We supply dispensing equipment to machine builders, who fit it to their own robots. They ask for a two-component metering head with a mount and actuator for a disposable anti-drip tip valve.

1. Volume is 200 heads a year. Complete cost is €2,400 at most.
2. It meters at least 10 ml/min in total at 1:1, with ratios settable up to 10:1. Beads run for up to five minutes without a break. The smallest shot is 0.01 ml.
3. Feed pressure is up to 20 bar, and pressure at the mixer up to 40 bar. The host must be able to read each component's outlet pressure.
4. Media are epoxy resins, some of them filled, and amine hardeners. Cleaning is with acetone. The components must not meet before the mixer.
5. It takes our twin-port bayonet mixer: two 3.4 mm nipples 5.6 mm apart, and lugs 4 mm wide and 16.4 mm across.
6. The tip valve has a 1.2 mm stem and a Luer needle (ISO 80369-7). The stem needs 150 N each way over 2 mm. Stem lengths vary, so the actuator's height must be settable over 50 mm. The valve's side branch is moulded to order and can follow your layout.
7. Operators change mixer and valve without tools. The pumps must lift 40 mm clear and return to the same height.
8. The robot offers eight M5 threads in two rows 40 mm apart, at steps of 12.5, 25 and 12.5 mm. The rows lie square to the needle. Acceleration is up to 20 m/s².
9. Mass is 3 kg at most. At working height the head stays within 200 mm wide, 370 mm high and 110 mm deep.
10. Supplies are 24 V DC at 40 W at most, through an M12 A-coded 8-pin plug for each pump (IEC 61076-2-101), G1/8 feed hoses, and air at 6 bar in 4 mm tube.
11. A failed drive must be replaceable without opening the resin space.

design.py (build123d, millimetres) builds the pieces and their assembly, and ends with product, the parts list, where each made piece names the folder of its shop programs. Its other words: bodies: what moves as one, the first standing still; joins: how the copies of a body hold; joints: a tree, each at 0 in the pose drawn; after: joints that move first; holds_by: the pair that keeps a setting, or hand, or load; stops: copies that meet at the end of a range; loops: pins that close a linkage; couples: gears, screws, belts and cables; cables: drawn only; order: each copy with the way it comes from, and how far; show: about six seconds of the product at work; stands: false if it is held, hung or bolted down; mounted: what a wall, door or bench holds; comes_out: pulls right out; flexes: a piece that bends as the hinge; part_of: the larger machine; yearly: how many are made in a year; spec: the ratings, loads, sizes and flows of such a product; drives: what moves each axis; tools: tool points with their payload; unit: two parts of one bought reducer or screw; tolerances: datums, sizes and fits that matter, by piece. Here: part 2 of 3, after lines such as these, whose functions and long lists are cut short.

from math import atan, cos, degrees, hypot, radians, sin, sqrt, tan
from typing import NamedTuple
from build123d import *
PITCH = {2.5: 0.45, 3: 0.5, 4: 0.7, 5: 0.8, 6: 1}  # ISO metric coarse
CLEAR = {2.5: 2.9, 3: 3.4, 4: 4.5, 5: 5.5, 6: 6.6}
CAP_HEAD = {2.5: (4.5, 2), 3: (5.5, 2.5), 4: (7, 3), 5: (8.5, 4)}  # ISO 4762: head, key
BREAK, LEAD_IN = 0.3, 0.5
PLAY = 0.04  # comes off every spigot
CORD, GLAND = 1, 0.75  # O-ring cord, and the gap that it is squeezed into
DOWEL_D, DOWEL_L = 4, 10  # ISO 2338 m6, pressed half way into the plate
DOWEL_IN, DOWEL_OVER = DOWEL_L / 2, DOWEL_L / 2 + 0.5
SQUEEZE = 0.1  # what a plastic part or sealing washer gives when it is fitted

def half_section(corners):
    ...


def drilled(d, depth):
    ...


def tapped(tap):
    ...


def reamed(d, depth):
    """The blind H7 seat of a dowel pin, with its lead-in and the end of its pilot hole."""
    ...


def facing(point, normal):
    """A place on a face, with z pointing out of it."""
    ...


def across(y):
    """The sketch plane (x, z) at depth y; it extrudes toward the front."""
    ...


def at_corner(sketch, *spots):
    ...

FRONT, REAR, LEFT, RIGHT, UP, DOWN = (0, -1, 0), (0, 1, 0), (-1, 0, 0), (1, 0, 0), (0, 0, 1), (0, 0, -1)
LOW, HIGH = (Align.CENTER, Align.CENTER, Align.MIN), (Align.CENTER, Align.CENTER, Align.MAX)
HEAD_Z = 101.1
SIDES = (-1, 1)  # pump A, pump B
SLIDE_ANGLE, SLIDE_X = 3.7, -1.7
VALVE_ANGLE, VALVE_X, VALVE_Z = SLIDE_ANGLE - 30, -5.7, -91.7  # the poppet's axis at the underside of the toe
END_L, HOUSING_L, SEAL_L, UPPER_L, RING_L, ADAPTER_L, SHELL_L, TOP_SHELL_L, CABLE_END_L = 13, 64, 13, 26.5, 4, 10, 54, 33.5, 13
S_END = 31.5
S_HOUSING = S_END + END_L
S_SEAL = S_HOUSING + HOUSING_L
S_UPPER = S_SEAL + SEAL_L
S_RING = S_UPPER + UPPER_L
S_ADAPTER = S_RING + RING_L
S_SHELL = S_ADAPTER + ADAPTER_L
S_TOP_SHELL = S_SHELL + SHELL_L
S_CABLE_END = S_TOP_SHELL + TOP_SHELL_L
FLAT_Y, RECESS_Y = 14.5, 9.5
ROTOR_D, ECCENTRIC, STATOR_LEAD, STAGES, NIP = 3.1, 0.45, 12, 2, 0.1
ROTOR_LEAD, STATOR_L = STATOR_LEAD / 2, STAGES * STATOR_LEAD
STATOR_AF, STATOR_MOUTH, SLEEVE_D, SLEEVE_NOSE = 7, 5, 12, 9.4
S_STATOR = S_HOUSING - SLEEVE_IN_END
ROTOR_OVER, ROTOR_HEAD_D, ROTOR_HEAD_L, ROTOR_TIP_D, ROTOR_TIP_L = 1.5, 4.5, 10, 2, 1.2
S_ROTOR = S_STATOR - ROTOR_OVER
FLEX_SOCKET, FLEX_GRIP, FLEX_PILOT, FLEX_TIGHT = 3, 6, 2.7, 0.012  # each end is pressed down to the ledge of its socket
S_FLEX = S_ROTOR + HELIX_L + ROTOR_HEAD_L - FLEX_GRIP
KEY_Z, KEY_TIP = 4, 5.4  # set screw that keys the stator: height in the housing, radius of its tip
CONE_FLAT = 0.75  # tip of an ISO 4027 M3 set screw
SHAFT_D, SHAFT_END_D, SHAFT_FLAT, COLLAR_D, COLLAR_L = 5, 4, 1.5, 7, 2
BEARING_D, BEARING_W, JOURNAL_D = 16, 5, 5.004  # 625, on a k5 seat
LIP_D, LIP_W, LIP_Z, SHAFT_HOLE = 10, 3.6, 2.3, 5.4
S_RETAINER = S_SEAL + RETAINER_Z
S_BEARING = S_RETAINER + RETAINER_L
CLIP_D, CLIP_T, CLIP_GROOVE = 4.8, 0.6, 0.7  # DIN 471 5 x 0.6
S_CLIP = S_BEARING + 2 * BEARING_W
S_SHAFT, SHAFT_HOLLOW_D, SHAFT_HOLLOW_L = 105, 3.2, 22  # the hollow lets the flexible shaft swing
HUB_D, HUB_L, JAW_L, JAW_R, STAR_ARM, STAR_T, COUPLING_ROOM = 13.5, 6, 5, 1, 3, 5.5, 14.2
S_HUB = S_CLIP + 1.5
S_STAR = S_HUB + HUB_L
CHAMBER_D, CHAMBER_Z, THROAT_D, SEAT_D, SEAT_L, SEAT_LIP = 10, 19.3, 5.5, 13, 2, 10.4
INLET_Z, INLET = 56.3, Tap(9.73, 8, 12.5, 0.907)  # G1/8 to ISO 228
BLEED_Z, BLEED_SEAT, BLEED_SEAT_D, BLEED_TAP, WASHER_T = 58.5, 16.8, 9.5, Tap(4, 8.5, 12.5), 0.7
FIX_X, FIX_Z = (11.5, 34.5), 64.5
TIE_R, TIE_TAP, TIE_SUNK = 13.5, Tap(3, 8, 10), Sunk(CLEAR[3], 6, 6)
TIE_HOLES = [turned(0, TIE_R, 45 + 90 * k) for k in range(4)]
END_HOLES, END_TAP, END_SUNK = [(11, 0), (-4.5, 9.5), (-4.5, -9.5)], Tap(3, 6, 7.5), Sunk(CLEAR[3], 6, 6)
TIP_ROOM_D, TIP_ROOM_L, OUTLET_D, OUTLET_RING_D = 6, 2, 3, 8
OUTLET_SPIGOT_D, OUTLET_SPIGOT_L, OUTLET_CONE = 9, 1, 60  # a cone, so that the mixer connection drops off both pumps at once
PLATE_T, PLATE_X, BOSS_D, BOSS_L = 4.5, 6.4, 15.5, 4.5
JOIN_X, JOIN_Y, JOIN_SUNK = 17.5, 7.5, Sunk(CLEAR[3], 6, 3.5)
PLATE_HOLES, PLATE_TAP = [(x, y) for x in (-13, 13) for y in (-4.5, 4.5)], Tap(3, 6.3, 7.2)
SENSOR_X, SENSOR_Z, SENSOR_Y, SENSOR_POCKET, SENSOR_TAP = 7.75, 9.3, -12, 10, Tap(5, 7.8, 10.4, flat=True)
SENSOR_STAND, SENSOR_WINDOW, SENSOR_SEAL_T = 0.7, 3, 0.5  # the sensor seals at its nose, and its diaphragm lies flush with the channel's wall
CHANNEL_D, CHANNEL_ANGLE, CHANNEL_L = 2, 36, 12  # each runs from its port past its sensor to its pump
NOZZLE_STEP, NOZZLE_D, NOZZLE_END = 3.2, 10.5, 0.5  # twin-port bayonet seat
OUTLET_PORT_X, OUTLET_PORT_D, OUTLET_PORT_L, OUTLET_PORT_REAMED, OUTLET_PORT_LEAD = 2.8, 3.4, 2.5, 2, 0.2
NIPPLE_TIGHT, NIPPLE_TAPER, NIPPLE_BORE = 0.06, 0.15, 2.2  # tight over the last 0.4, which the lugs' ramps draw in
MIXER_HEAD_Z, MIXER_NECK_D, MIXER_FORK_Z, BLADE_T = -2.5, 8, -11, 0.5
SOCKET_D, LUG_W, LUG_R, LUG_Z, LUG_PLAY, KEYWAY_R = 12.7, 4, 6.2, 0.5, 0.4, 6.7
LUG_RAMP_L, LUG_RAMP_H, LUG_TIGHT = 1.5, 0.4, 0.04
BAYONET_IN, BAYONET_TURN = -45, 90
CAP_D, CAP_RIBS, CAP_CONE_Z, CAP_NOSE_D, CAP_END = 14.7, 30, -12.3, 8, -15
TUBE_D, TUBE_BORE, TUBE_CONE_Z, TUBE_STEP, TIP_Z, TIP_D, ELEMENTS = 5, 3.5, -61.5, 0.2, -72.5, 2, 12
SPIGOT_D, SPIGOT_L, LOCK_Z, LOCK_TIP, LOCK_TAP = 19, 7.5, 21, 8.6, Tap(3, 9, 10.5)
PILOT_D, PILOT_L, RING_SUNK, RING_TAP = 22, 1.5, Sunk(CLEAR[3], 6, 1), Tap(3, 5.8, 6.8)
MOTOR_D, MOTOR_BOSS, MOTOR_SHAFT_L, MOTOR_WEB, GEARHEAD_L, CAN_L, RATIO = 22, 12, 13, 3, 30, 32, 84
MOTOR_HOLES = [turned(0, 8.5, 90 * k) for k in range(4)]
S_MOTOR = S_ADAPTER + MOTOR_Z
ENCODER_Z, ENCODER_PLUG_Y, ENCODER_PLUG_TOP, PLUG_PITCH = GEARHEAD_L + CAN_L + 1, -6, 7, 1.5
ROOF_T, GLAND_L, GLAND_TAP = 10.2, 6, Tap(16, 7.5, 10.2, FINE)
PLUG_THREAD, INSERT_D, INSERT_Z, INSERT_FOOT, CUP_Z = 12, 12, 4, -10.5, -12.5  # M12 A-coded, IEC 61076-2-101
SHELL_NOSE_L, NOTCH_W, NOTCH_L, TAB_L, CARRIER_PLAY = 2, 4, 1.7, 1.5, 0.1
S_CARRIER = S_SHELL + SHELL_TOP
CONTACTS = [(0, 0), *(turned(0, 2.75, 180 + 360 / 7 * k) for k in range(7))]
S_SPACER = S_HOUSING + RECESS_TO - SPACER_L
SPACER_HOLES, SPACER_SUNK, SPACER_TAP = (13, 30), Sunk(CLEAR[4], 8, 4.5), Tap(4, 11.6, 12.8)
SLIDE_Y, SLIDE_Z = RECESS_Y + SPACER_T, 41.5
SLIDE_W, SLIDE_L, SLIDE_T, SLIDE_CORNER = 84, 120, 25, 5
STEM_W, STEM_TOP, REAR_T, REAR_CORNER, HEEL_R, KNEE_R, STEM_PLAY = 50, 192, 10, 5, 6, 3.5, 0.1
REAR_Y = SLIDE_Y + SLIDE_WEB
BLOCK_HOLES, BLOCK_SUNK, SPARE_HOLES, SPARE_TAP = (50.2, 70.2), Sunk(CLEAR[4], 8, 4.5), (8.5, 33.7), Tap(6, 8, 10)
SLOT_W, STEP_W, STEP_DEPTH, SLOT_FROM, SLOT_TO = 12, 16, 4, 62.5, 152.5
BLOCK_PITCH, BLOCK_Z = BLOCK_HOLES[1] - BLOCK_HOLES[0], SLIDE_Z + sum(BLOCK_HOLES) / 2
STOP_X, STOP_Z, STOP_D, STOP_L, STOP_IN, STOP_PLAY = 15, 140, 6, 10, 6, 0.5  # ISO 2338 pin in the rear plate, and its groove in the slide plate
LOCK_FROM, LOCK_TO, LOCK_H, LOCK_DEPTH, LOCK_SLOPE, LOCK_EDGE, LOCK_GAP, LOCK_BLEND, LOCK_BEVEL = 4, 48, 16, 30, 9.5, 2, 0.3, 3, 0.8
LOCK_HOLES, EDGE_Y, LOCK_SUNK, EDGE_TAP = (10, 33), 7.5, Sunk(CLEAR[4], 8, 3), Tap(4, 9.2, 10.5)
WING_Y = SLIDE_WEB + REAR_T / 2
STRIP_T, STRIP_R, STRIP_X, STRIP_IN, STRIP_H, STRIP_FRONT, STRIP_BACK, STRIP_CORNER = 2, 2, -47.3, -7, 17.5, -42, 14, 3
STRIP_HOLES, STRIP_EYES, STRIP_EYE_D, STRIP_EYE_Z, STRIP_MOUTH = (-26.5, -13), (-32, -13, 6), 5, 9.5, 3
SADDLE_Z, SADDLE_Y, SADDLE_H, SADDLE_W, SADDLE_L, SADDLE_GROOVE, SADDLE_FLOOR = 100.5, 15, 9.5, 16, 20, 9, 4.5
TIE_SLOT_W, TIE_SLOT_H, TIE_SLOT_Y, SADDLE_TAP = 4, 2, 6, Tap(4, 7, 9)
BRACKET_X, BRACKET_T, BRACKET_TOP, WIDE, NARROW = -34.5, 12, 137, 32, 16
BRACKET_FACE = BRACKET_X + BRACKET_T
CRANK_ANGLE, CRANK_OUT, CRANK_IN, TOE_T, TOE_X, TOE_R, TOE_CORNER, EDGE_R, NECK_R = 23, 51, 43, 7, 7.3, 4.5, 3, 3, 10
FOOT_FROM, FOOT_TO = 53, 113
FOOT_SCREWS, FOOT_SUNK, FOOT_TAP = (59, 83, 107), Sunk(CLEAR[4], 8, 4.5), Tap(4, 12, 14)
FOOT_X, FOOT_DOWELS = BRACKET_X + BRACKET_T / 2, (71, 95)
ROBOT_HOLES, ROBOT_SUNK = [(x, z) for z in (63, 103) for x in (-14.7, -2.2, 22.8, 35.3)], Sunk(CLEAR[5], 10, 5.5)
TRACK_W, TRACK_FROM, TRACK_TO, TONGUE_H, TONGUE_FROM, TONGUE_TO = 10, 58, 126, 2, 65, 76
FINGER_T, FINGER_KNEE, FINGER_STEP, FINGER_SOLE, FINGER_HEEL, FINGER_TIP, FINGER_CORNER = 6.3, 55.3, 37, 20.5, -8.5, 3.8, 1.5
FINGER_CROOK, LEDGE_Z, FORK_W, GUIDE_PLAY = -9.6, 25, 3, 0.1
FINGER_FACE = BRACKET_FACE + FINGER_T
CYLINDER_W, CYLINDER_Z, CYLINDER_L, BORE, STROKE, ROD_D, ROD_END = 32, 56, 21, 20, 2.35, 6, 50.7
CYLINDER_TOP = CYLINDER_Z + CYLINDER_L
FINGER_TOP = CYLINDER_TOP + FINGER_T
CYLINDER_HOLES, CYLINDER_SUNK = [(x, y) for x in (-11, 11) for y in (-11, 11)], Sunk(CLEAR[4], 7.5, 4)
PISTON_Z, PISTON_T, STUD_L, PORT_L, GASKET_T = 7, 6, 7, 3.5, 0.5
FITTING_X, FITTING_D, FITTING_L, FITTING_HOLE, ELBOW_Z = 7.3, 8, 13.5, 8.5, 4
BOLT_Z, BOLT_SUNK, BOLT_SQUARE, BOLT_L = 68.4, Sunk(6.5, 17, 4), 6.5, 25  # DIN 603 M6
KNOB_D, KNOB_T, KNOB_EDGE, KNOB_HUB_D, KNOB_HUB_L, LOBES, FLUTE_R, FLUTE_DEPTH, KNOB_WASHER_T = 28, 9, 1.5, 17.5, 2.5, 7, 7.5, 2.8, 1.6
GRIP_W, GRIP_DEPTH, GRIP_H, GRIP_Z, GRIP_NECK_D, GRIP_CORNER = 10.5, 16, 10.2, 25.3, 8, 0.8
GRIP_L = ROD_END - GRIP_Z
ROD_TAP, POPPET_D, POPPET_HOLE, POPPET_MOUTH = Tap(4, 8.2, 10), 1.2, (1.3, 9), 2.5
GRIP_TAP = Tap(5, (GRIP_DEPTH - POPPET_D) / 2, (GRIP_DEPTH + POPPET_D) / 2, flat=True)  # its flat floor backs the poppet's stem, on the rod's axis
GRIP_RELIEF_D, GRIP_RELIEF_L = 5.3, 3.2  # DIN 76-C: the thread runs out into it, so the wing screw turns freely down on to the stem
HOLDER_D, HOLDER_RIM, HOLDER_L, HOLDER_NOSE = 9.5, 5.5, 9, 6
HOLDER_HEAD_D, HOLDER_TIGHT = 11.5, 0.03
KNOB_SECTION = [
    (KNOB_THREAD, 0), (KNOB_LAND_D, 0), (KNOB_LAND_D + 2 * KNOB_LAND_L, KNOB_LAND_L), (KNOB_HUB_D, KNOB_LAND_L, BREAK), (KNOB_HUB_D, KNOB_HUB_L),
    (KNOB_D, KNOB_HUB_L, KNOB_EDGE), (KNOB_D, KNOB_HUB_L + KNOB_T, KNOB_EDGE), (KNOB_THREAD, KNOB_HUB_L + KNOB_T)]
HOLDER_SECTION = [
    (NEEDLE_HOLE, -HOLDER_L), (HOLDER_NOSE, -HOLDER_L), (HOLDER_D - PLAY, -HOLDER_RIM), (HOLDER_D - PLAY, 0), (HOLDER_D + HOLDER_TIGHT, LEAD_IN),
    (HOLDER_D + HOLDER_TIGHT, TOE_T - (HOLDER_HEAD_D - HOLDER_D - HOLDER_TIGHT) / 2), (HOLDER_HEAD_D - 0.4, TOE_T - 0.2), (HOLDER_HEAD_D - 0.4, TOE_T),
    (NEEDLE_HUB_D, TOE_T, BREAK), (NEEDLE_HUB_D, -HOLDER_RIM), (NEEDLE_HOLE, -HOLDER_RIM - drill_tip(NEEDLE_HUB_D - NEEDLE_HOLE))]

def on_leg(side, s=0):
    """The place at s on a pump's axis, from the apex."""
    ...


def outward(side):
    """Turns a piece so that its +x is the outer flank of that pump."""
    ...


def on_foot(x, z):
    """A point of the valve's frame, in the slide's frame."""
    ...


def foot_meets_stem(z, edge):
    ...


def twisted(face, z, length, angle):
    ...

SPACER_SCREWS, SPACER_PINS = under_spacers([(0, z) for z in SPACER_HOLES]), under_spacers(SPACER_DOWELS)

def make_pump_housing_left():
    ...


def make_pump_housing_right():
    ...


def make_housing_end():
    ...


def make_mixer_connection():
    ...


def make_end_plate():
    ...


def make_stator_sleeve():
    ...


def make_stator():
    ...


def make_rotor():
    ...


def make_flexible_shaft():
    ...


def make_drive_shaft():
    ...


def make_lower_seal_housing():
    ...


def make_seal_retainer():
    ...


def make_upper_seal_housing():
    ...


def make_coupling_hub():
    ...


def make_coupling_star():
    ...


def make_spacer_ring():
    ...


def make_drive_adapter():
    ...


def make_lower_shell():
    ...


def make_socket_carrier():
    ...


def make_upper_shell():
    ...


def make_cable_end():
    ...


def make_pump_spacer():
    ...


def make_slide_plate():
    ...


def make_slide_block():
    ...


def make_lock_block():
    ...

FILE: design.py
def make_sensor_bracket():
    with BuildPart() as strip:
        with BuildSketch(across(STRIP_BACK)) as section:
            Polygon((STRIP_IN, -STRIP_T), (STRIP_IN, 0), (STRIP_X + STRIP_T, 0), (STRIP_X + STRIP_T, STRIP_H), (STRIP_X, STRIP_H), (STRIP_X, -STRIP_T), align=None)
            fillet(at_corner(section, (STRIP_X + STRIP_T, 0)), STRIP_R)
            fillet(at_corner(section, (STRIP_X, -STRIP_T)), STRIP_R + STRIP_T)
        extrude(amount=STRIP_BACK - 1)
        with BuildSketch(Plane.YZ.offset(STRIP_X)) as tab:  # the arm that holds the sensors' leads
            with Locations(((STRIP_FRONT + STRIP_BACK) / 2, (STRIP_H + STRIP_R) / 2)):
                Rectangle(STRIP_BACK - STRIP_FRONT, STRIP_H - STRIP_R)
            fillet(at_corner(tab, (STRIP_FRONT, STRIP_H), (STRIP_FRONT, STRIP_R)), STRIP_CORNER)
        extrude(amount=STRIP_T)
        with BuildSketch(Plane.YZ.offset(STRIP_X)):
            with Locations(*[(y, STRIP_EYE_Z) for y in STRIP_EYES]):
                Circle(STRIP_EYE_D / 2)
            with Locations((STRIP_FRONT, STRIP_EYE_Z)):
                Rectangle(2 * (STRIP_EYES[0] - STRIP_FRONT), STRIP_MOUTH)
        extrude(amount=STRIP_T, mode=Mode.SUBTRACT)
        with Locations(*[(x, EDGE_Y, 0) for x in STRIP_HOLES]):
            Hole(CLEAR[4] / 2, STRIP_T)
    return strip.part


def make_sensor_block():
    with BuildPart() as block:
        Box(SADDLE_W, SADDLE_L, SADDLE_H, align=LOW)
        chamfer(block.edges().filter_by(Axis.Y).group_by(Axis.Z)[-1], LEAD_IN)
        with Locations((0, 0, SADDLE_FLOOR)):
            Box(SADDLE_GROOVE, SADDLE_L, SADDLE_H, align=LOW, mode=Mode.SUBTRACT)
        with BuildSketch():  # tunnels for two cable ties
            with Locations((0, -TIE_SLOT_Y), (0, TIE_SLOT_Y)):
                Rectangle(SADDLE_W, TIE_SLOT_W)
        extrude(amount=TIE_SLOT_H, mode=Mode.SUBTRACT)
        Hole(CLEAR[4] / 2, SADDLE_H)
    return block.part


def make_rear_plate():
    knee, heel = foot_meets_stem(FOOT_TO, -STEM_W / 2), foot_meets_stem(FOOT_FROM, STEM_W / 2)
    top = [(STEM_W / 2, STEM_TOP), (-STEM_W / 2, STEM_TOP)]
    with BuildPart() as plate:
        with BuildSketch(across(REAR_T)) as outline:
            Polygon(heel, *top, knee, on_foot(BRACKET_X, FOOT_TO), on_foot(BRACKET_X, FOOT_FROM), align=None)
            fillet(at_corner(outline, *top), REAR_CORNER)
            fillet(at_corner(outline, heel), HEEL_R)
            fillet(at_corner(outline, knee), KNEE_R)
        extrude(amount=REAR_T)
        for width, depth in ((SLOT_W, REAR_T), (STEP_W, STEP_DEPTH)):
            with BuildSketch(across(REAR_T)):
                with Locations((0, (SLOT_FROM + SLOT_TO) / 2)):
                    SlotCenterToCenter(SLOT_TO - SLOT_FROM, width, rotation=90)
            extrude(amount=depth, mode=Mode.SUBTRACT)
        with Locations(*[facing((x, 0, z), FRONT) for x, z in (on_foot(*hole) for hole in ROBOT_HOLES)]):  # M5 to the host robot
            CounterBoreHole(ROBOT_SUNK.d / 2, ROBOT_SUNK.bore / 2, ROBOT_SUNK.depth, REAR_T)
        with Locations(*[facing((x, REAR_T, z), REAR) for x, z in (on_foot(FOOT_X, z) for z in FOOT_SCREWS)]):
            CounterBoreHole(FOOT_SUNK.d / 2, FOOT_SUNK.bore / 2, FOOT_SUNK.depth, REAR_T)
        with Locations(*[facing((x, 0, z), FRONT) for x, z in (on_foot(FOOT_X, z) for z in FOOT_DOWELS)]):
            add(reamed(DOWEL_D, DOWEL_IN), mode=Mode.SUBTRACT)
        with Locations(facing((STOP_X, 0, STOP_Z), FRONT)):
            add(reamed(STOP_D, STOP_IN), mode=Mode.SUBTRACT)
    return plate.part


def bracket_side():
    """The valve bracket seen from the front."""
    heel = (BRACKET_X + CRANK_OUT * tan(radians(CRANK_ANGLE)), 0)
    crook = (BRACKET_FACE + (CRANK_IN - TOE_T) * tan(radians(CRANK_ANGLE)), TOE_T)
    with BuildSketch() as side:
        Polygon((BRACKET_X, BRACKET_TOP), (BRACKET_X, CRANK_OUT), heel, (TOE_X, 0), (TOE_X, TOE_T), crook, (BRACKET_FACE, CRANK_IN), (BRACKET_FACE, BRACKET_TOP), align=None)
        fillet(at_corner(side, heel, crook, (BRACKET_FACE, CRANK_IN)), TOE_R)
    return side.sketch


def bracket_plan():
    """The valve bracket seen from the side opposite the knob."""
    step = (WIDE - NARROW) / 2
    run = sqrt((NECK_R + EDGE_R) ** 2 - (NECK_R + EDGE_R - step) ** 2)
    blend = (-NARROW / 2 - step * NECK_R / (NECK_R + EDGE_R), CRANK_IN + run * NECK_R / (NECK_R + EDGE_R))
    with BuildSketch() as plan:
        with BuildLine():
            Polyline((-NARROW / 2, CRANK_IN), (-NARROW / 2, 0), (NARROW / 2, 0), (NARROW / 2, FOOT_FROM), (REAR_Y, FOOT_FROM), (REAR_Y, FOOT_TO),
                     (WIDE / 2, FOOT_TO), (WIDE / 2, BRACKET_TOP), (-WIDE / 2, BRACKET_TOP), (-WIDE / 2, CRANK_IN + run))
            RadiusArc((-WIDE / 2, CRANK_IN + run), blend, -EDGE_R)
            RadiusArc(blend, (-NARROW / 2, CRANK_IN), NECK_R)
        make_face()
        fillet(at_corner(plan, (NARROW / 2, FOOT_FROM), (WIDE / 2, FOOT_TO)), NECK_R)
        fillet(at_corner(plan, (WIDE / 2, BRACKET_TOP), (-WIDE / 2, BRACKET_TOP)), EDGE_R)
    return plan.sketch


def make_valve_bracket():
    side, plan = bracket_side(), bracket_plan()
    with BuildPart() as bracket:
        extrude(Plane.XZ * side, amount=REAR_Y, both=True)
        extrude(Plane.YZ * plan, amount=2 * WIDE, both=True, mode=Mode.INTERSECT)
        chamfer(bracket.edges().filter_by(Axis.Z).group_by(Axis.X)[-1], TOE_CORNER)
        with BuildSketch(Plane.YZ.offset(BRACKET_X)):
            with Locations((0, (TRACK_FROM + TRACK_TO) / 2)):
                SlotCenterToCenter(TRACK_TO - TRACK_FROM, TRACK_W, rotation=90)
        extrude(amount=BRACKET_T, mode=Mode.SUBTRACT)
        with Locations(*[facing((FOOT_X, REAR_Y, z), REAR) for z in FOOT_SCREWS]):
            add(tapped(FOOT_TAP), mode=Mode.SUBTRACT)
        with Locations(*[facing((FOOT_X, REAR_Y, z), REAR) for z in FOOT_DOWELS]):
            add(reamed(DOWEL_D, DOWEL_OVER), mode=Mode.SUBTRACT)
        with Locations((0, 0, TOE_T)):
            CounterSinkHole(HOLDER_D / 2, HOLDER_HEAD_D / 2, TOE_T, 90)
    return bracket.part


def finger_side():
    """The guide finger seen from the front."""
    guide = -GRIP_W / 2 - GUIDE_PLAY
    with BuildSketch() as side:
        Polygon((BRACKET_FACE, FINGER_TOP), (BRACKET_FACE, FINGER_KNEE), (FINGER_HEEL, FINGER_SOLE), (FINGER_TIP, FINGER_SOLE), (FINGER_TIP, LEDGE_Z), (guide, LEDGE_Z),
                (guide, FINGER_STEP), (FINGER_CROOK, FINGER_STEP), (FINGER_FACE, FINGER_KNEE), (FINGER_FACE, CYLINDER_TOP), (CYLINDER_W / 2, CYLINDER_TOP),
                (CYLINDER_W / 2, FINGER_TOP), align=None)
        fillet(at_corner(side, (FINGER_CROOK, FINGER_STEP), (FINGER_FACE, FINGER_KNEE)), 3.2)
    return side.sketch


def finger_plan():
    """The guide finger seen from the side opposite the knob."""
    neck = (WIDE - NARROW) / 2
    with BuildSketch() as plan:
        with Locations((0, FINGER_SOLE)):
            Rectangle(NARROW, FINGER_TOP - FINGER_SOLE, align=(Align.CENTER, Align.MIN))
        with Locations((0, FINGER_KNEE)):
            Rectangle(WIDE, FINGER_TOP - FINGER_KNEE, align=(Align.CENTER, Align.MIN))
        with Locations((-WIDE / 2, FINGER_KNEE), (WIDE / 2, FINGER_KNEE)):
            Circle(neck, mode=Mode.SUBTRACT)
    return plan.sketch


def make_guide_finger():
    side, plan = finger_side(), finger_plan()
    with BuildPart() as finger:
        extrude(Plane.XZ * side, amount=WIDE, both=True)
        extrude(Plane.YZ * plan, amount=WIDE, both=True, mode=Mode.INTERSECT)
        chamfer([e for e in finger.edges().filter_by(Axis.Z) if e.center().X > 0], FINGER_CORNER)
        with BuildSketch(Plane.YZ.offset(BRACKET_FACE)):  # tongue in the bracket's slot
            with Locations((0, (TONGUE_FROM + TONGUE_TO) / 2)):
                SlotCenterToCenter(TONGUE_TO - TONGUE_FROM, TRACK_W - STEM_PLAY, rotation=90)
        extrude(amount=-TONGUE_H)
        with BuildSketch(Plane.XY.offset(FINGER_SOLE)):  # fork for the poppet's stem
            with Locations((FINGER_TIP, 0)):
                SlotCenterToCenter(2 * FINGER_TIP, FORK_W)
        extrude(amount=LEDGE_Z - FINGER_SOLE, mode=Mode.SUBTRACT)
        with Locations(facing((FINGER_FACE, 0, BOLT_Z), RIGHT)):
            Cylinder(BOLT_SUNK.bore / 2, BOLT_SUNK.depth, align=HIGH, mode=Mode.SUBTRACT)
            Box(BOLT_SQUARE, BOLT_SQUARE, FINGER_T + TONGUE_H, align=HIGH, mode=Mode.SUBTRACT)
        with Locations(*[(x, y, FINGER_TOP) for x, y in CYLINDER_HOLES]):
            CounterBoreHole(CYLINDER_SUNK.d / 2, CYLINDER_SUNK.bore / 2, CYLINDER_SUNK.depth, FINGER_T)
        with Locations((FITTING_X, 0, FINGER_TOP)):
            Hole(FITTING_HOLE / 2, FINGER_T)
    return finger.part


def make_knob():
    with BuildPart() as knob:
        revolve(half_section(KNOB_SECTION), Axis.Z)
        with PolarLocations(KNOB_D / 2 - FLUTE_DEPTH + FLUTE_R, LOBES, -90):
            Cylinder(FLUTE_R, 4 * KNOB_T, mode=Mode.SUBTRACT)
    return knob.part


def make_poppet_coupling():
    with BuildPart() as coupling:
        Box(GRIP_W, GRIP_DEPTH, GRIP_H, align=LOW)
        chamfer(coupling.edges().filter_by(Axis.Z), GRIP_CORNER)
        Cylinder(GRIP_NECK_D / 2, GRIP_L, align=LOW)
        chamfer(coupling.edges().group_by(Axis.Z)[-1], LEAD_IN)
        with Locations((0, 0, GRIP_L)):
            add(tapped(ROD_TAP), mode=Mode.SUBTRACT)
        with Locations(facing((0, 0, 0), DOWN)):
            add(drilled(*POPPET_HOLE), mode=Mode.SUBTRACT)
            Cone(0, POPPET_MOUTH / 2, POPPET_MOUTH / 2, align=HIGH, mode=Mode.SUBTRACT)
        with Locations(facing((0, -GRIP_DEPTH / 2, GRIP_H / 2), FRONT)):
            add(tapped(GRIP_TAP), mode=Mode.SUBTRACT)
            with Locations((0, 0, -GRIP_TAP.drilled)):
                Cylinder(GRIP_RELIEF_D / 2, GRIP_RELIEF_L, align=LOW, mode=Mode.SUBTRACT)
    return coupling.part

def make_tip_holder():
    with BuildPart() as holder:
        revolve(half_section(HOLDER_SECTION), Axis.Z)
    return holder.part


# Bought parts


def make_turned(*corners):
    with BuildPart() as part:
        revolve(half_section(corners), Axis.Z)
    return part.part


def make_washer(bore, d, t, squeeze=0):
    return make_turned((bore, -squeeze / 2), (d, -squeeze / 2), (d, t + squeeze / 2), (bore, t + squeeze / 2))


def make_dowel(d, length):
    return make_turned((0, 0), (d, 0, 0.1 * d), (d, length, 0.1 * d), (0, length))


def keyed(corners, top, key, depth):
    """A turned screw with a hexagon socket in its top."""
    with BuildPart() as screw:
        revolve(half_section(corners), Axis.Z)
        with BuildSketch(Plane.XY.offset(top)):
            RegularPolygon(key / 2, 6, major_radius=False)
        extrude(amount=-depth, mode=Mode.SUBTRACT)
    return screw.part


def make_cap_screw(d, length):
    head, key = CAP_HEAD[d]
    return keyed([(0, -length), (d, -length, 0.12 * d), (d, 0), (head, 0), (head, d, 0.1 * d), (0, d)], d, key, 0.55 * d)


def make_button_screw(length):
    return keyed([(0, -length), (3, -length, 0.35), (3, 0), (5.7, 0), (5.7, 0.3), (5.1, 0.8), (4.1, 1.3), (2.8, 1.65), (0, 1.65)], 1.65, 2, 1.1)


def make_set_screw(length, tip):
    return keyed([(0, -length), (tip, -length), (3, (3 - tip) / 2 - length), (3, 0, 0.25), (0, 0)], 0, 1.5, 1.6)


def make_wing_screw(length):
    span, height, boss, lobe = 26, 13, 6.5, 4.3  # DIN 316 M5
    with BuildPart() as screw:
        revolve(half_section([(0, -length), (5, -length, PITCH[5]), (5, 0), (11, 0), (9, boss), (0, boss)]), Axis.Z)
        for side in SIDES:
            with BuildSketch(Plane.XZ):
                with Locations((side * (span / 2 - lobe), height - lobe)):
                    Circle(lobe)
                Polygon(*[(side * x, z) for x, z in ((3, 1), (4.5, 1), (11.6, 5.6), (6, 11.9), (3, boss - 0.2))][::side], align=None)
            extrude(amount=1.3, both=True)
    return screw.part


def make_carriage_bolt():
    with BuildPart() as bolt:
        with BuildSketch(Plane.XZ):
            with BuildLine():
                Polyline((0, 3.5), (0, -BOLT_L), (2.4, -BOLT_L), (3, 0.6 - BOLT_L), (3, -3.9), (2.9, -3.9), (2.9, 0), (8, 0), (8, 0.5))
                TangentArc((0, 3.5), (8, 0.5), tangent=(1, 0))
            make_face()
        revolve(axis=Axis.Z)
        Box(6, 6, 4, align=HIGH)
    return bolt.part


def make_o_ring(outer):
    with BuildPart() as ring:
        Torus((outer - CORD) / 2, CORD / 2)
    return ring.part


def make_lip_seal():
    """A U-cup whose lips open toward -z, the wet side."""
    middle = (SHAFT_D + LIP_D) / 2
    return make_turned((SHAFT_D + 0.3, 0), (middle - 0.8, 0), (middle - 0.6, 2.2), (middle + 0.6, 2.2), (middle + 0.8, 0), (LIP_D + SQUEEZE, 0), (LIP_D + SQUEEZE, LIP_W),
                       (SHAFT_D + 0.2, LIP_W), (SHAFT_D + 0.2, 1.8), (SHAFT_D - 2 * SQUEEZE, 1.2), (SHAFT_D - 2 * SQUEEZE, 0.6))


def make_circlip():
    with BuildPart() as clip:
        with BuildSketch():
            with Locations((0, 0.2)):
                Circle(CLIP_D / 2 + 0.9)
            with Locations((0, -3.1)):
                RectangleRounded(4.2, 3, 0.6)
            Circle(CLIP_D / 2, mode=Mode.SUBTRACT)
            Rectangle(0.8, 6, align=(Align.CENTER, Align.MAX), mode=Mode.SUBTRACT)
            with Locations((-1.25, -3.6), (1.25, -3.6)):
                Circle(0.5, mode=Mode.SUBTRACT)
        extrude(amount=CLIP_T)
    return clip.part


def make_gearhead():
    """Like the other parts of the gearmotor, it has its mounting face on z = 0 and its shaft toward -z."""
    with BuildPart() as case:
        revolve(half_section([(SHAFT_END_D + 0.05, -2), (MOTOR_BOSS - PLAY, -2, BREAK), (MOTOR_BOSS - PLAY, 0), (MOTOR_D, 0, 0.4), (MOTOR_D, GEARHEAD_L, 0.4),
                              (18.5, GEARHEAD_L), (18.5, 7), (SHAFT_END_D + 0.05, 7)]), Axis.Z)
        with Locations(*MOTOR_HOLES):
            Cylinder(2.5 / 2, 4.5, align=LOW, mode=Mode.SUBTRACT)
    return case.part


def make_gearhead_output():
    stages = [corner for z in (7.05, 14.5, 22) for corner in ((6, z), (18, z), (18, z + 6), (6, z + 6))]  # three planetary stages
    with BuildPart() as shaft:
        revolve(half_section([(0, -MOTOR_SHAFT_L), (SHAFT_END_D - 0.02, -MOTOR_SHAFT_L, BREAK), (SHAFT_END_D - 0.02, 7.05), *stages[1:], (6, 23), (0, 23)]), Axis.Z)
        with Locations((SHAFT_FLAT + SHAFT_D / 2, 0, -MOTOR_SHAFT_L)):
            Box(SHAFT_D, SHAFT_D, 8, align=LOW, mode=Mode.SUBTRACT)
    return shaft.part


def make_motor_can():
    top = GEARHEAD_L + CAN_L
    return make_turned((2.05, GEARHEAD_L), (MOTOR_D, GEARHEAD_L, 0.4), (MOTOR_D, top, 0.4), (MOTOR_D - 2, top), (MOTOR_D - 2, ENCODER_Z), (MOTOR_D - 5, ENCODER_Z),
                       (MOTOR_D - 5, top), (2.05, top), (2.05, top - 3), (15.5, top - 3), (15.5, GEARHEAD_L + 3), (2.05, GEARHEAD_L + 3))


def make_motor_armature():
    """Sun pinion, winding, commutator and the encoder's magnet on one shaft."""
    top = GEARHEAD_L + CAN_L
    return make_turned((0, 23.5), (5.5, 23.5), (5.5, 28), (2, 28), (2, GEARHEAD_L + 3.05), (5, GEARHEAD_L + 3.05), (5, GEARHEAD_L + 4), (15, GEARHEAD_L + 4), (15, top - 8),
                       (6, top - 8), (6, top - 3.05), (2, top - 3.05), (2, ENCODER_Z + 2), (7, ENCODER_Z + 2), (7, ENCODER_Z + 4), (0, ENCODER_Z + 4))


def make_encoder_board():
    with BuildPart() as board:
        Cylinder(MOTOR_D / 2 - 0.5, 1, align=LOW)
        Hole(2, 2)
        with Locations(*[Rot(0, 0, angle) * Pos(5.3, 0, 1) for angle in (45, 135)]):  # two Hall sensors in quadrature
            Box(1.5, 3, 3, align=LOW)
        revolve(half_section([(7.8, 1), (8.8, 1), (8.8, 5), (0, 5), (0, 4.5), (7.8, 4.5)]), Axis.Z)  # hood over the magnet
        with Locations((0, ENCODER_PLUG_Y, 1)):  # keyed six-way header
            Box(11, 4, 4.5, align=LOW)
        with Locations((0, ENCODER_PLUG_Y, 2)):
            Box(9.6, 2.8, 4, align=LOW, mode=Mode.SUBTRACT)
        with Locations((0, ENCODER_PLUG_Y - 2, 2)):
            Box(2.1, 2, 4, align=LOW, mode=Mode.SUBTRACT)
    return board.part


def make_motor_plug():
    with BuildPart() as plug:
        with Locations((0, ENCODER_PLUG_Y, 2)):
            Box(9.6 + SQUEEZE / 2, 2.8, ENCODER_PLUG_TOP - 2, align=LOW)
        with Locations((0, ENCODER_PLUG_Y - 1.4, 2)):
            Box(2, 1.2, ENCODER_PLUG_TOP - 2, align=LOW)
    return plug.part


def make_socket_insert():
    with BuildPart() as insert:
        seat, free, step = INSERT_D + SQUEEZE, INSERT_D - CARRIER_PLAY, INSERT_Z - CARRIER_PLAY  # tight in the carrier, free in the cable end
        revolve(half_section([(0, INSERT_FOOT), (seat, INSERT_FOOT, BREAK), (seat, -GLAND_L - LEAD_IN), (free, -GLAND_L - LEAD_IN), (free, step, BREAK), (8.4, step),
                              (8.4, CABLE_END_L - 1.5, BREAK), (0, CABLE_END_L - 1.5)]), Axis.Z)
        with Locations((0, 4.2, INSERT_Z)):  # A coding
            Box(0.9, 0.8, CABLE_END_L, align=LOW, mode=Mode.SUBTRACT)
        with Locations(*CONTACTS):
            Hole(0.6, CABLE_END_L)
    return insert.part


def make_socket_contacts():
    with BuildPart() as contacts:
        with BuildSketch(Plane.XY.offset(CUP_Z)):
            with Locations(*CONTACTS):
                Circle(0.6)
        extrude(amount=CABLE_END_L - 2 - CUP_Z)
        with Locations(*[(x, y, INSERT_Z) for x, y in CONTACTS]):
            Cylinder(0.4, CABLE_END_L, align=LOW, mode=Mode.SUBTRACT)
    return contacts.part


def make_pressure_sensor():
    tip, shoulder, nose = SENSOR_Y - SENSOR_STAND + CHANNEL_D / 2, SENSOR_SEAL_T - SENSOR_TAP.drilled - SENSOR_STAND, SENSOR_WINDOW - 0.1
    with BuildPart() as sensor:
        revolve(half_section([(0, tip), (nose, tip), (nose, shoulder), (4, shoulder), (4, -7.3), (5, -6.8), (5, 0), (7.5, 0), (7.5, 5, 0.4),
                              (5.5, 5), (5.5, 7.5, 0.4), (4, 7.5), (4, 23), (5, 23), (5, 27, 0.4), (2.8, 27), (2.8, 32, 0.3), (0, 32)]), Axis.Z)
        with BuildSketch():
            RegularPolygon(4, 6, major_radius=False)
        extrude(amount=4)
    return sensor.part


def make_mixer_cap():
    """The bayonet ring: it turns on the mixer's head and draws it up against the nozzle."""
    neck, bore, top, shoulder, sole = SOCKET_D - LUG_PLAY, NOZZLE_D + 0.1, NOZZLE_STEP - LUG_PLAY / 2, -BOSS_L - LUG_PLAY / 2, LUG_Z - LUG_TIGHT
    with BuildPart() as cap:
        with BuildSketch(Plane.XY.offset(sole)):
            SlotCenterToCenter(2 * LUG_R, LUG_W, rotation=BAYONET_IN + BAYONET_TURN)
            Circle(neck / 2 - 0.4, mode=Mode.SUBTRACT)
        extrude(amount=top - sole)
        for angle in (BAYONET_IN + BAYONET_TURN, BAYONET_IN + BAYONET_TURN + 180):  # a ramp under the leading edge of each lug
            with BuildSketch(Plane.YZ.rotated((0, 0, angle))):
                Polygon((LUG_W / 2 - 2 * LUG_RAMP_L, sole - LUG_RAMP_H), (LUG_W / 2 + LUG_RAMP_L, sole - LUG_RAMP_H), (LUG_W / 2 + LUG_RAMP_L, sole + 2 * LUG_RAMP_H), align=None)
            extrude(amount=CAP_D, mode=Mode.SUBTRACT)
        revolve(half_section([(TUBE_D + 0.2, CAP_END), (CAP_NOSE_D, CAP_END), (CAP_D - 3, CAP_CONE_Z), (CAP_D, CAP_CONE_Z, 0.8), (CAP_D, shoulder, BREAK), (neck, shoulder),
                              (neck, top), (bore, top, BREAK), (bore, MIXER_HEAD_Z), (MIXER_NECK_D + 0.2, MIXER_HEAD_Z), (TUBE_D + 0.2, CAP_CONE_Z)]), Axis.Z)
        with BuildSketch(Plane.XY.offset(CAP_CONE_Z)):  # ribs for the fingers
            with PolarLocations(CAP_D / 2, CAP_RIBS):
                Circle(0.4)
        extrude(amount=shoulder - 0.6 - CAP_CONE_Z, mode=Mode.SUBTRACT)
    return cap.part


def make_mixer_tube():
    """Two nipples, two ways and a blade keep resin and hardener apart as far as the first element."""
    length, first, way = OUTLET_PORT_L - 0.1, TUBE_CONE_Z + ELEMENTS * TUBE_BORE, (TUBE_BORE - BLADE_T) / 2
    root = OUTLET_PORT_D + NIPPLE_TIGHT + NIPPLE_TAPER * OUTLET_PORT_LEAD
    with BuildPart() as tube:
        revolve(half_section([(1.2, TIP_Z), (TIP_D, TIP_Z), (TUBE_D - 2 * TUBE_STEP, TUBE_CONE_Z), (TUBE_D, TUBE_CONE_Z), (TUBE_D, CAP_CONE_Z), (MIXER_NECK_D, MIXER_HEAD_Z),
                              (NOZZLE_D - 0.1, MIXER_HEAD_Z), (NOZZLE_D - 0.1, NOZZLE_END, BREAK), (0, NOZZLE_END), (0, MIXER_FORK_Z), (TUBE_BORE, MIXER_FORK_Z),
                              (TUBE_BORE, TUBE_CONE_Z)]), Axis.Z)
        with Locations((0, 0, first)):
            Box(BLADE_T, TUBE_BORE + 0.2, MIXER_FORK_Z - first, align=LOW)
        for side in SIDES:
            with Locations((side * OUTLET_PORT_X, 0, NOZZLE_END)):
                Cone(root / 2, (root - NIPPLE_TAPER * length) / 2, length, align=LOW)
                Cylinder(NIPPLE_BORE / 2, length, align=LOW, mode=Mode.SUBTRACT)
            for x, z, d in ((OUTLET_PORT_X, NOZZLE_END, NIPPLE_BORE), ((BLADE_T + way) / 2, MIXER_FORK_Z, way - 0.1)):
                with BuildSketch(Plane.XY.offset(z)):
                    with Locations((side * x, 0)):
                        Circle(d / 2)
            loft(mode=Mode.SUBTRACT)
    return tube.part


def make_mixer_elements():
    """Half-turn vanes, left-handed and right-handed in turn, each across the last."""
    with BuildSketch() as vane:
        Rectangle(TUBE_BORE - 0.06, 0.4)
    with BuildPart() as elements:
        add([twisted(Rot(0, 0, 90 * (k % 2)) * vane.face(), TUBE_CONE_Z + k * TUBE_BORE, TUBE_BORE, 180 - 360 * (k % 2)) for k in range(ELEMENTS)])
    return elements.part


def make_cylinder_body():
    with BuildPart() as body:
        Box(CYLINDER_W, CYLINDER_W, CYLINDER_L, align=LOW)
        chamfer(body.edges().filter_by(Axis.Z), BREAK)
        Hole(ROD_D / 2 + 0.03, PISTON_Z)
        with Locations((0, 0, PISTON_Z)):
            Cylinder(BORE / 2, PISTON_T + STROKE, align=LOW, mode=Mode.SUBTRACT)
        with Locations(*[(x, y, CYLINDER_L) for x, y in CYLINDER_HOLES]):
            Cylinder(2, 10, align=HIGH, mode=Mode.SUBTRACT)
        with Locations((FITTING_X, 0, CYLINDER_L), facing((0, CYLINDER_W / 2, ELBOW_Z), REAR)):
            Cylinder(2.5, PORT_L + 1, align=HIGH, mode=Mode.SUBTRACT)
            Cylinder(1, 9, align=HIGH, mode=Mode.SUBTRACT)
        with Locations((0, CYLINDER_W / 2 - 8, ELBOW_Z)):
            Cylinder(0.9, PISTON_Z, align=LOW, mode=Mode.SUBTRACT)
    return body.part


def make_cylinder_piston():
    end = ROD_END - CYLINDER_Z
    return make_turned((0, end - STUD_L), (4, end - STUD_L, 0.4), (4, end), (ROD_D, end, BREAK), (ROD_D, PISTON_Z), (12, PISTON_Z), (12, PISTON_Z + 0.5), (BORE - 0.06, PISTON_Z + 0.5),
                       (BORE - 0.06, PISTON_Z + PISTON_T - 0.5), (12, PISTON_Z + PISTON_T - 0.5), (12, PISTON_Z + PISTON_T), (0, PISTON_Z + PISTON_T))


def make_air_fitting():
    return make_turned((2, -PORT_L), (5, -PORT_L, 0.4), (5, GASKET_T), (FITTING_D, GASKET_T), (FITTING_D, FITTING_L - 1.8, BREAK), (6, FITTING_L - 1.8), (6, FITTING_L - 1), (FITTING_D, FITTING_L - 1),
                       (FITTING_D, FITTING_L, BREAK), (4.1, FITTING_L), (4.1, 2), (2, 2))


def make_air_elbow():
    height, reach = 9.5, 16
    with BuildPart() as elbow:
        revolve(half_section([(0, -PORT_L), (5, -PORT_L, 0.4), (5, GASKET_T), (7, GASKET_T), (7, height + 3.5, 1), (0, height + 3.5)]), Axis.Z)
        with BuildSketch(Plane.XY.offset(GASKET_T)):
            RegularPolygon(3.6, 6, major_radius=False)
        extrude(amount=3)
        with Locations(facing((0, 0, height), RIGHT)):
            Cylinder(FITTING_D / 2 + 0.2, reach, align=LOW)
            Cylinder(1.1, reach, align=LOW, mode=Mode.SUBTRACT)
        with Locations(facing((reach, 0, height), RIGHT)):
            Cylinder(2.05, reach - 4.5, align=HIGH, mode=Mode.SUBTRACT)
        with Locations((0, 0, height + 1)):
            Cylinder(1, 2 * height, align=HIGH, mode=Mode.SUBTRACT)
    return elbow.part


# Where the pieces lie
HEAD = Pos(0, 0, HEAD_Z)
SLIDE = HEAD * Pos(SLIDE_X, 0, 0) * Rot(0, SLIDE_ANGLE, 0)
CARRIAGE = SLIDE * Pos(0, SLIDE_Y, SLIDE_Z)
VALVE = HEAD * Pos(VALVE_X, 0, VALVE_Z) * Rot(0, VALVE_ANGLE, 0)
BOLT = VALVE * Pos(0, 0, BOLT_Z)
TOP_PORT, REAR_PORT = VALVE * Pos(FITTING_X, 0, CYLINDER_TOP), VALVE * Plane((0, CYLINDER_W / 2, CYLINDER_Z + ELBOW_Z), UP, REAR).location
LOCK = CARRIAGE * Pos(STEM_W / 2 + 25, WING_Y, -LOCK_H / 2) * Rot(0, 90, 0) * Rot(0, 0, 90)
SADDLE = CARRIAGE * Pos(-SLIDE_W / 2, SADDLE_Y, SADDLE_Z) * Rot(0, -90, 0)
MOTOR_HUB = Pos(0, 0, STAR_T + HUB_L) * Rot(180, 0, 0)
S_BEND = S_SHAFT + SHAFT_HOLLOW_L + FLEX_GRIP / 2  # the middle of the drive shaft's socket
SWING = degrees(atan(ECCENTRIC / (S_BEND - S_STATOR - STATOR_L / 2)))


def leg(side, s=0):
    return HEAD * on_leg(side, s)


def legs(s):
    return [leg(side, s) for side in SIDES]


def orbiting(side, s):
    """The place at s on the rotor's axis, which lies 0.45 beside the stator's."""
    return leg(side, S_BEND) * Rot(-SWING, 0, 0) * Pos(0, 0, s - S_BEND)


def flanks(s):
    return [leg(side, s) * outward(side) for side in SIDES]


def spot(place, x=0, y=0, z=0):
    return list((place * Pos(x, y, z)).position)


def way(place, direction):
    return list((place * Pos(*direction)).position - place.position)


if __name__ == "__main__":
    housing_end, sleeve, stator, rotor, flexible_shaft, drive_shaft = make_housing_end(), make_stator_sleeve(), make_stator(), make_rotor(), make_flexible_shaft(), make_drive_shaft()
    seal_housing, retainer, hub, ring, adapter = make_lower_seal_housing(), make_seal_retainer(), make_coupling_hub(), make_spacer_ring(), make_drive_adapter()
    lower_shell, upper_shell, cable_end, spacer = make_lower_shell(), make_upper_shell(), make_cable_end(), make_pump_spacer()
    upper_housing, carrier, dowel = make_upper_seal_housing(), make_socket_carrier(), make_dowel(DOWEL_D, DOWEL_L)
    gearhead, output, can, armature, encoder, plug = make_gearhead(), make_gearhead_output(), make_motor_can(), make_motor_armature(), make_encoder_board(), make_motor_plug()
    insert, contacts, sensor, star, circlip, lip_seal = make_socket_insert(), make_socket_contacts(), make_pressure_sensor(), make_coupling_star(), make_circlip(), make_lip_seal()
    inner_ring, outer_ring = make_washer(SHAFT_D, 8.5, BEARING_W), make_turned((9.1, 0), (BEARING_D, 0, BREAK), (BEARING_D, BEARING_W, BREAK), (9.1, BEARING_W))
    seat_ring, stator_ring, outlet_ring = make_o_ring(SEAT_D), make_o_ring(SLEEVE_D), make_o_ring(OUTLET_RING_D)
    bleed_washer, sensor_washer, port_gasket = make_washer(4.3, 9, WASHER_T, SQUEEZE), make_washer(2.9, 4.1, SENSOR_SEAL_T, SQUEEZE), make_washer(5.1, 7, GASKET_T, SQUEEZE)
    screw = {size: make_cap_screw(*size) for size in ((2.5, 6), (3, 8), (3, 12), (3, 40), (4, 8), (4, 10), (4, 16), (4, 20), (5, 25))}
    button, hub_screw, key_screw, lock_screw = make_button_screw(10), make_set_screw(4, 2), make_set_screw(8, CONE_FLAT), make_set_screw(10, CONE_FLAT)
    hubs = [place for side in SIDES for place in (leg(side, S_HUB), leg(side, S_STAR) * MOTOR_HUB)]
    bearings = [leg(side, S_BEARING + k * BEARING_W) for side in SIDES for k in range(2)]

    assembly = Compound(children=[
        SLIDE * Pos(0, REAR_Y, 0) * make_rear_plate(),  # Rear plate-1
        SLIDE * facing((STOP_X, REAR_Y + STOP_IN, STOP_Z), FRONT) * make_dowel(STOP_D, STOP_L),  # Stop pin-1
        *[VALVE * facing((FOOT_X, REAR_Y + DOWEL_IN, z), FRONT) * dowel for z in FOOT_DOWELS],  # Bracket dowel
        VALVE * make_valve_bracket(),  # Valve bracket-1
        *[VALVE * facing((FOOT_X, REAR_Y + REAR_T - FOOT_SUNK.depth, z), REAR) * screw[4, 16] for z in FOOT_SCREWS],  # Bracket screw
        VALVE * make_tip_holder(),  # Tip holder-1
        VALVE * make_guide_finger(),  # Guide finger-1
        BOLT * Pos(FINGER_FACE - BOLT_SUNK.depth, 0, 0) * Rot(0, 90, 0) * make_carriage_bolt(),  # Carriage bolt-1
        BOLT * Pos(BRACKET_X, 0, 0) * Rot(0, -90, 0) * make_washer(6.4, 18, KNOB_WASHER_T),  # Knob washer-1
        BOLT * Pos(BRACKET_X - KNOB_WASHER_T, 0, 0) * Rot(0, -90, 0) * make_knob(),  # Knob-1
        VALVE * Pos(0, 0, CYLINDER_Z) * make_cylinder_body(),  # Cylinder body-1
        VALVE * Pos(0, 0, CYLINDER_Z) * make_cylinder_piston(),  # Cylinder piston-1
        *[VALVE * Pos(x, y, FINGER_TOP - CYLINDER_SUNK.depth) * screw[4, 10] for x, y in CYLINDER_HOLES],  # Cylinder screw
        *[place * port_gasket for place in (TOP_PORT, REAR_PORT)],  # Port gasket
        TOP_PORT * make_air_fitting(),  # Air fitting-1
        REAR_PORT * make_air_elbow(),  # Air elbow-1
        VALVE * Pos(0, 0, GRIP_Z) * make_poppet_coupling(),  # Poppet coupling-1
        VALVE * Pos(0, -POPPET_D / 2 - 10, GRIP_Z + GRIP_H / 2) * Rot(90, 0, 0) * make_wing_screw(10),  # Poppet wing screw-1
        CARRIAGE * make_slide_plate(),  # Slide plate-1
        SLIDE * Pos(0, REAR_Y, BLOCK_Z) * make_slide_block(),  # Slide block-1
        *[CARRIAGE * facing((0, BLOCK_SUNK.depth, z), FRONT) * screw[4, 20] for z in BLOCK_HOLES],  # Slide block screw
        CARRIAGE * make_lock_block(),  # Lock block-1
        *[CARRIAGE * facing((x, EDGE_Y, LOCK_SUNK.depth - LOCK_H), DOWN) * screw[4, 20] for x in LOCK_HOLES],  # Lock block screw
        LOCK * make_wing_screw(25),  # Slide wing screw-1
        CARRIAGE * make_sensor_bracket(),  # Sensor bracket-1
        *[CARRIAGE * facing((x, EDGE_Y, -STRIP_T), DOWN) * screw[4, 10] for x in STRIP_HOLES],  # Sensor bracket screw
        SADDLE * make_sensor_block(),  # Sensor block-1
        SADDLE * Pos(0, 0, SADDLE_FLOOR) * screw[4, 10],  # Sensor block screw-1
        *[CARRIAGE * facing((x, DOWEL_IN, z), FRONT) * dowel for x, z in SPACER_PINS],  # Spacer dowel
        *[place * Pos(0, RECESS_Y, 0) * spacer for place in legs(S_SPACER)],  # Pump spacer
        *[place * facing((0, RECESS_Y + SPACER_SUNK.depth, z), FRONT) * screw[4, 16] for place in legs(S_SPACER) for z in SPACER_HOLES],  # Spacer screw
        *[HEAD * facing((side * FIX_X[0], -RECESS_Y, FIX_Z), FRONT) * screw[5, 25] for side in SIDES],  # Pump screw
        leg(-1, S_HOUSING) * make_pump_housing_left(),  # Pump housing left-1
        leg(1, S_HOUSING) * make_pump_housing_right(),  # Pump housing right-1
        *[place * facing((BLEED_SEAT, 0, BLEED_Z), RIGHT) * bleed_washer for place in flanks(S_HOUSING)],  # Bleed seal
        *[place * facing((BLEED_SEAT + WASHER_T, 0, BLEED_Z), RIGHT) * screw[4, 8] for place in flanks(S_HOUSING)],  # Bleed screw
        *[place * housing_end for place in flanks(S_END)],  # Housing end
        *[place * facing((x, y, END_SUNK.depth), DOWN) * screw[3, 12] for place in flanks(S_END) for x, y in END_HOLES],  # Housing end screw
        *[place * sleeve for place in legs(S_STATOR)],  # Stator sleeve
        *[place * stator for place in legs(S_STATOR)],  # Stator
        *[place * stator_ring for place in legs(S_STATOR + STATOR_L - GLAND / 2)],  # Stator O-ring
        *[place * facing((0, KEY_TIP + 8, KEY_Z), REAR) * key_screw for place in legs(S_HOUSING)],  # Stator key screw
        *[orbiting(side, S_ROTOR) * rotor for side in SIDES],  # Rotor
        *[orbiting(side, S_FLEX) * flexible_shaft for side in SIDES],  # Flexible shaft
        *[place * drive_shaft for place in legs(S_SHAFT)],  # Drive shaft
        *[place * seal_housing for place in legs(S_SEAL)],  # Lower seal housing
        *[place * seat_ring for place in legs(S_SEAL - SEAT_L + GLAND / 2)],  # Housing O-ring
        *[place * Pos(0, 0, LIP_Z + k * LIP_W) * lip_seal for place in legs(S_SEAL) for k in range(2)],  # Shaft seal
        *[place * retainer for place in legs(S_RETAINER)],  # Seal retainer
        *[place * upper_housing for place in legs(S_UPPER)],  # Upper seal housing
        *[place * inner_ring for place in bearings],  # Bearing inner ring
        *[place * outer_ring for place in bearings],  # Bearing outer ring
        *[place * circlip for place in legs(S_CLIP)],  # Circlip
        *[place * Pos(x, y, -TIE_SUNK.depth) * screw[3, 40] for place in legs(S_RING) for x, y in TIE_HOLES],  # Tie screw
        *[place * facing((side * (LOCK_TIP + 10), 0, LOCK_Z), (side, 0, 0)) * lock_screw for place in legs(S_UPPER) for side in SIDES],  # Drive lock screw
        *[place * hub for place in hubs],  # Coupling hub
        *[place * facing((SHAFT_FLAT + 4, 0, HUB_L / 2), RIGHT) * hub_screw for place in hubs],  # Hub set screw
        *[place * star for place in legs(S_STAR)],  # Coupling star
        *[place * ring for place in legs(S_RING)],  # Spacer ring
        *[place * facing((x, y, RING_SUNK.depth), DOWN) * screw[3, 8] for place in legs(S_RING) for x, y in TIE_HOLES],  # Spacer ring screw
        *[place * adapter for place in legs(S_ADAPTER)],  # Drive adapter
        *[place * gearhead for place in legs(S_MOTOR)],  # Gearhead
        *[place * output for place in legs(S_MOTOR)],  # Gearhead output
        *[place * can for place in legs(S_MOTOR)],  # Motor can
        *[place * armature for place in legs(S_MOTOR)],  # Motor armature
        *[place * encoder for place in legs(S_MOTOR + ENCODER_Z)],  # Encoder board
        *[place * plug for place in legs(S_MOTOR + ENCODER_Z)],  # Motor plug
        *[place * facing((x, y, -MOTOR_WEB), DOWN) * screw[2.5, 6] for place in legs(S_MOTOR) for x, y in MOTOR_HOLES],  # Motor screw
        *[place * lower_shell for place in legs(S_SHELL)],  # Lower shell
        *[place * carrier for place in legs(S_CARRIER)],  # Socket carrier
        *[place * upper_shell for place in legs(S_TOP_SHELL)],  # Upper shell
        *[place * cable_end for place in legs(S_CABLE_END)],  # Cable end
        *[place * insert for place in legs(S_CABLE_END)],  # Socket insert
        *[place * contacts for place in legs(S_CABLE_END)],  # Socket contacts
        HEAD * make_mixer_connection(),  # Mixer connection-1
        *[place * outlet_ring for place in legs(S_END - OUTLET_SPIGOT_L - GLAND / 2)],  # Outlet O-ring
        *[HEAD * facing((side * JOIN_X, y, PLATE_T + JOIN_SUNK.depth), DOWN) * screw[3, 12] for side in SIDES for y in (-JOIN_Y, JOIN_Y)],  # Mixer connection screw
        *[HEAD * facing((side * SENSOR_X, SENSOR_Y + SENSOR_TAP.drilled, SENSOR_Z), FRONT) * sensor_washer for side in SIDES],  # Sensor seal
        *[HEAD * facing((side * SENSOR_X, SENSOR_Y - SENSOR_STAND, SENSOR_Z), FRONT) * sensor for side in SIDES],  # Pressure sensor
        HEAD * make_end_plate(),  # End plate-1
        *[HEAD * facing((x, y, 0), DOWN) * button for x, y in PLATE_HOLES],  # End plate screw
        HEAD * make_mixer_cap(),  # Mixer cap-1
        HEAD * make_mixer_tube(),  # Mixer tube-1
        HEAD * make_mixer_elements(),  # Mixer elements-1
    ])


ALUMINIUM, STAINLESS, WETTED, HARDENED = "aluminium 6061-T6", "stainless steel 303", "stainless steel 316", "stainless steel 420"
PLATE_GREY, SILVER, OLIVE, GOLD = "#9b9b9b anodised aluminium", "#c4c4c6 anodised aluminium", "#999373 anodised aluminium", "#9a8c58 anodised aluminium"
GEARMOTOR = "planetary gearbox motor 22 mm, 24 V DC 0.7 A, 84:1, 120 rpm, 0.5 N m, with two-channel encoder"
CYLINDER = "compact air cylinder 20 x 2.35, stroke to order, double acting, ports M5, 10 bar"
MIXER = "static mixer 3.5 x 12 elements, twin-port, 40 bar"

ELASTOMER = "rubber EPDM"  # bears epoxy resin, amine hardener and acetone; for methacrylates the stator and the O-rings are ordered in FFKM
SOCKET = "circular connector insert M12 A, 8 pins, 30 V, 2 A"


def made(name, material=ALUMINIUM, finish=SILVER, **more):
    return {name: {"folder": name.lower().replace(" ", "_"), "material": material, "finish": finish, **more}}


def unit(name, material, finish, grams, **more):
    return {"bought": name, "material": material, "finish": finish, "grams": grams, **more}


def fastener(name):
    return {"bought": name, "material": "stainless steel 304", "finish": "stainless steel"}


def o_ring(outer):
    return {"bought": f"ORING {outer - 2 * CORD}x{CORD}", "material": ELASTOMER, "finish": "black rubber"}


def thread(male, d, pitch, start, end):
    start, end = ([0, 0, p] if isinstance(p, (int, float)) else list(p) for p in (start, end))
    return {"male": male, "d": d, "pitch": pitch, "from": start, "to": end}


INLET_THREAD = thread(False, INLET.d, INLET.pitch, (0, -FLAT_Y, INLET_Z), (0, INLET.depth - FLAT_Y, INLET_Z))


def copies(name, first, count=1):
    return [f"{name}-{k}" for k in range(first, first + count)]


def of(n, *names):
    """The copies in pump n of each piece, given as its name or as (name, copies in one pump)."""
    counted = [(name, 1) if isinstance(name, str) else name for name in names]
    return [copy for name, count in counted for copy in copies(name, (n - 1) * count + 1, count)]


def put(what, start=None, travel=None, **more):
    step = {"put": [what] if isinstance(what, str) else what, **more}
    return {**step, "from": list(start), "travel": travel} if start else step


PUMPS = ((1, -1, "A", "Pump housing left-1"), (2, 1, "B", "Pump housing right-1"))


def pump_steps(n, side, letter, housing):
    """One pump with its drive, built aside."""
    up, down, left, right, out = (way(leg(side), d) for d in (UP, DOWN, LEFT, RIGHT, (side, 0, 0)))
    inner, outer, seals, hubs, grubs, locks = (of(n, (name, 2)) for name in ("Bearing inner ring", "Bearing outer ring", "Shaft seal", "Coupling hub", "Hub set screw", "Drive lock screw"))
    return [
        {"group": f"spindle {letter}", "steps": [
            put(f"Drive shaft-{n}"), put(f"Flexible shaft-{n}", down, 30), put(f"Rotor-{n}", down, 8), put([inner[0], outer[0]], up, 20), put([inner[1], outer[1]], up, 15),
            put(f"Circlip-{n}", up, 10), put(hubs[0], up, 8), put(grubs[0], right, 8)]},
        {"group": f"seal pack {letter}", "steps": [put(f"Lower seal housing-{n}"), put(seals[0], up, 13), put(seals[1], up, 10), put(f"Seal retainer-{n}", up, 6)]},
        {"group": f"housing {letter}", "steps": [put(housing), put(f"Housing O-ring-{n}", up, 4)]},
        {"group": f"stator {letter}", "steps": [put(f"Stator sleeve-{n}"), put(f"Stator-{n}", down, STATOR_L), put(f"Stator O-ring-{n}", up, 3)]},
        {"group": f"socket {letter}", "steps": [put(f"Socket carrier-{n}"), put(of(n, "Socket insert", "Socket contacts"), up, 10)]},
        {"group": f"drive {letter}", "steps": [
            put(f"Drive adapter-{n}"), put(of(n, "Gearhead", "Gearhead output", "Motor can", "Motor armature", "Encoder board"), up, 25), put(of(n, ("Motor screw", 4)), down, 16),
            put(hubs[1], down, 10), put(grubs[1], right, 20), put(f"Spacer ring-{n}", down, 16), put(of(n, ("Spacer ring screw", 4)), down, 18), put(f"Lower shell-{n}", up, 72),
            put(f"Motor plug-{n}", up, 6), put(f"@socket {letter}", up, 10), put(f"Upper shell-{n}", up, 48), put(f"Cable end-{n}", up, 20)]},
        {"group": f"pump {letter}", "steps": [
            put(f"Upper seal housing-{n}"), put(f"@spindle {letter}", down, 28), put(f"@seal pack {letter}", down, 92), put(f"@housing {letter}", down, 76),
            put(of(n, ("Tie screw", 4)), up, 50), put(f"@stator {letter}", down, 28, lead=STATOR_LEAD, at=spot(leg(side, S_STATOR))), put(f"Stator key screw-{n}", REAR, 12),
            put(f"Housing end-{n}", down, 12), put(of(n, ("Housing end screw", 3)), down, 22), put(f"Bleed seal-{n}", out, 4), put(f"Bleed screw-{n}", out, 12),
            put(f"Coupling star-{n}", up, 10), put(f"@drive {letter}", up, 12), put(locks[0], left, 12), put(locks[1], right, 12)]},
    ]


def head_steps(n, side, letter, _):
    up = way(leg(side), UP)
    return [put(f"Outlet O-ring-{n}", up, 5), put(f"@pump {letter}", up, 40), put(of(n, ("Mixer connection screw", 2)), DOWN, 25)]


def pump_joins(n, *_):
    return [[f"Flexible shaft-{n}", f"Drive shaft-{n}", "press"], [f"Flexible shaft-{n}", f"Rotor-{n}", "press"],
            [f"Socket insert-{n}", f"Socket carrier-{n}", "press"], [f"Motor plug-{n}", f"Encoder board-{n}", "press"],
            [f"Bracket dowel-{n}", "Rear plate-1", "press"], *([pin, "Slide plate-1", "press"] for pin in of(n, ("Spacer dowel", 2))),
            *([ring, f"Drive shaft-{n}", "press"] for ring in of(n, ("Bearing inner ring", 2))), *([seal, f"Lower seal housing-{n}", "press"] for seal in of(n, ("Shaft seal", 2)))]


def slot_loop(side, letter, z):
    """At the height z of the stator, the rotor's round section runs to and fro in the slot."""
    section, slot = orbiting(side, S_STATOR + z) * Rot(0, 0, 360 * (z + ROTOR_OVER) / ROTOR_LEAD), leg(side) * Rot(0, 0, 360 * z / STATOR_LEAD)
    return {"between": ["slide", f"helix {letter}"], "type": "slot", "at": spot(section, ECCENTRIC), "axis": way(slot, UP), "along": way(slot, RIGHT)}
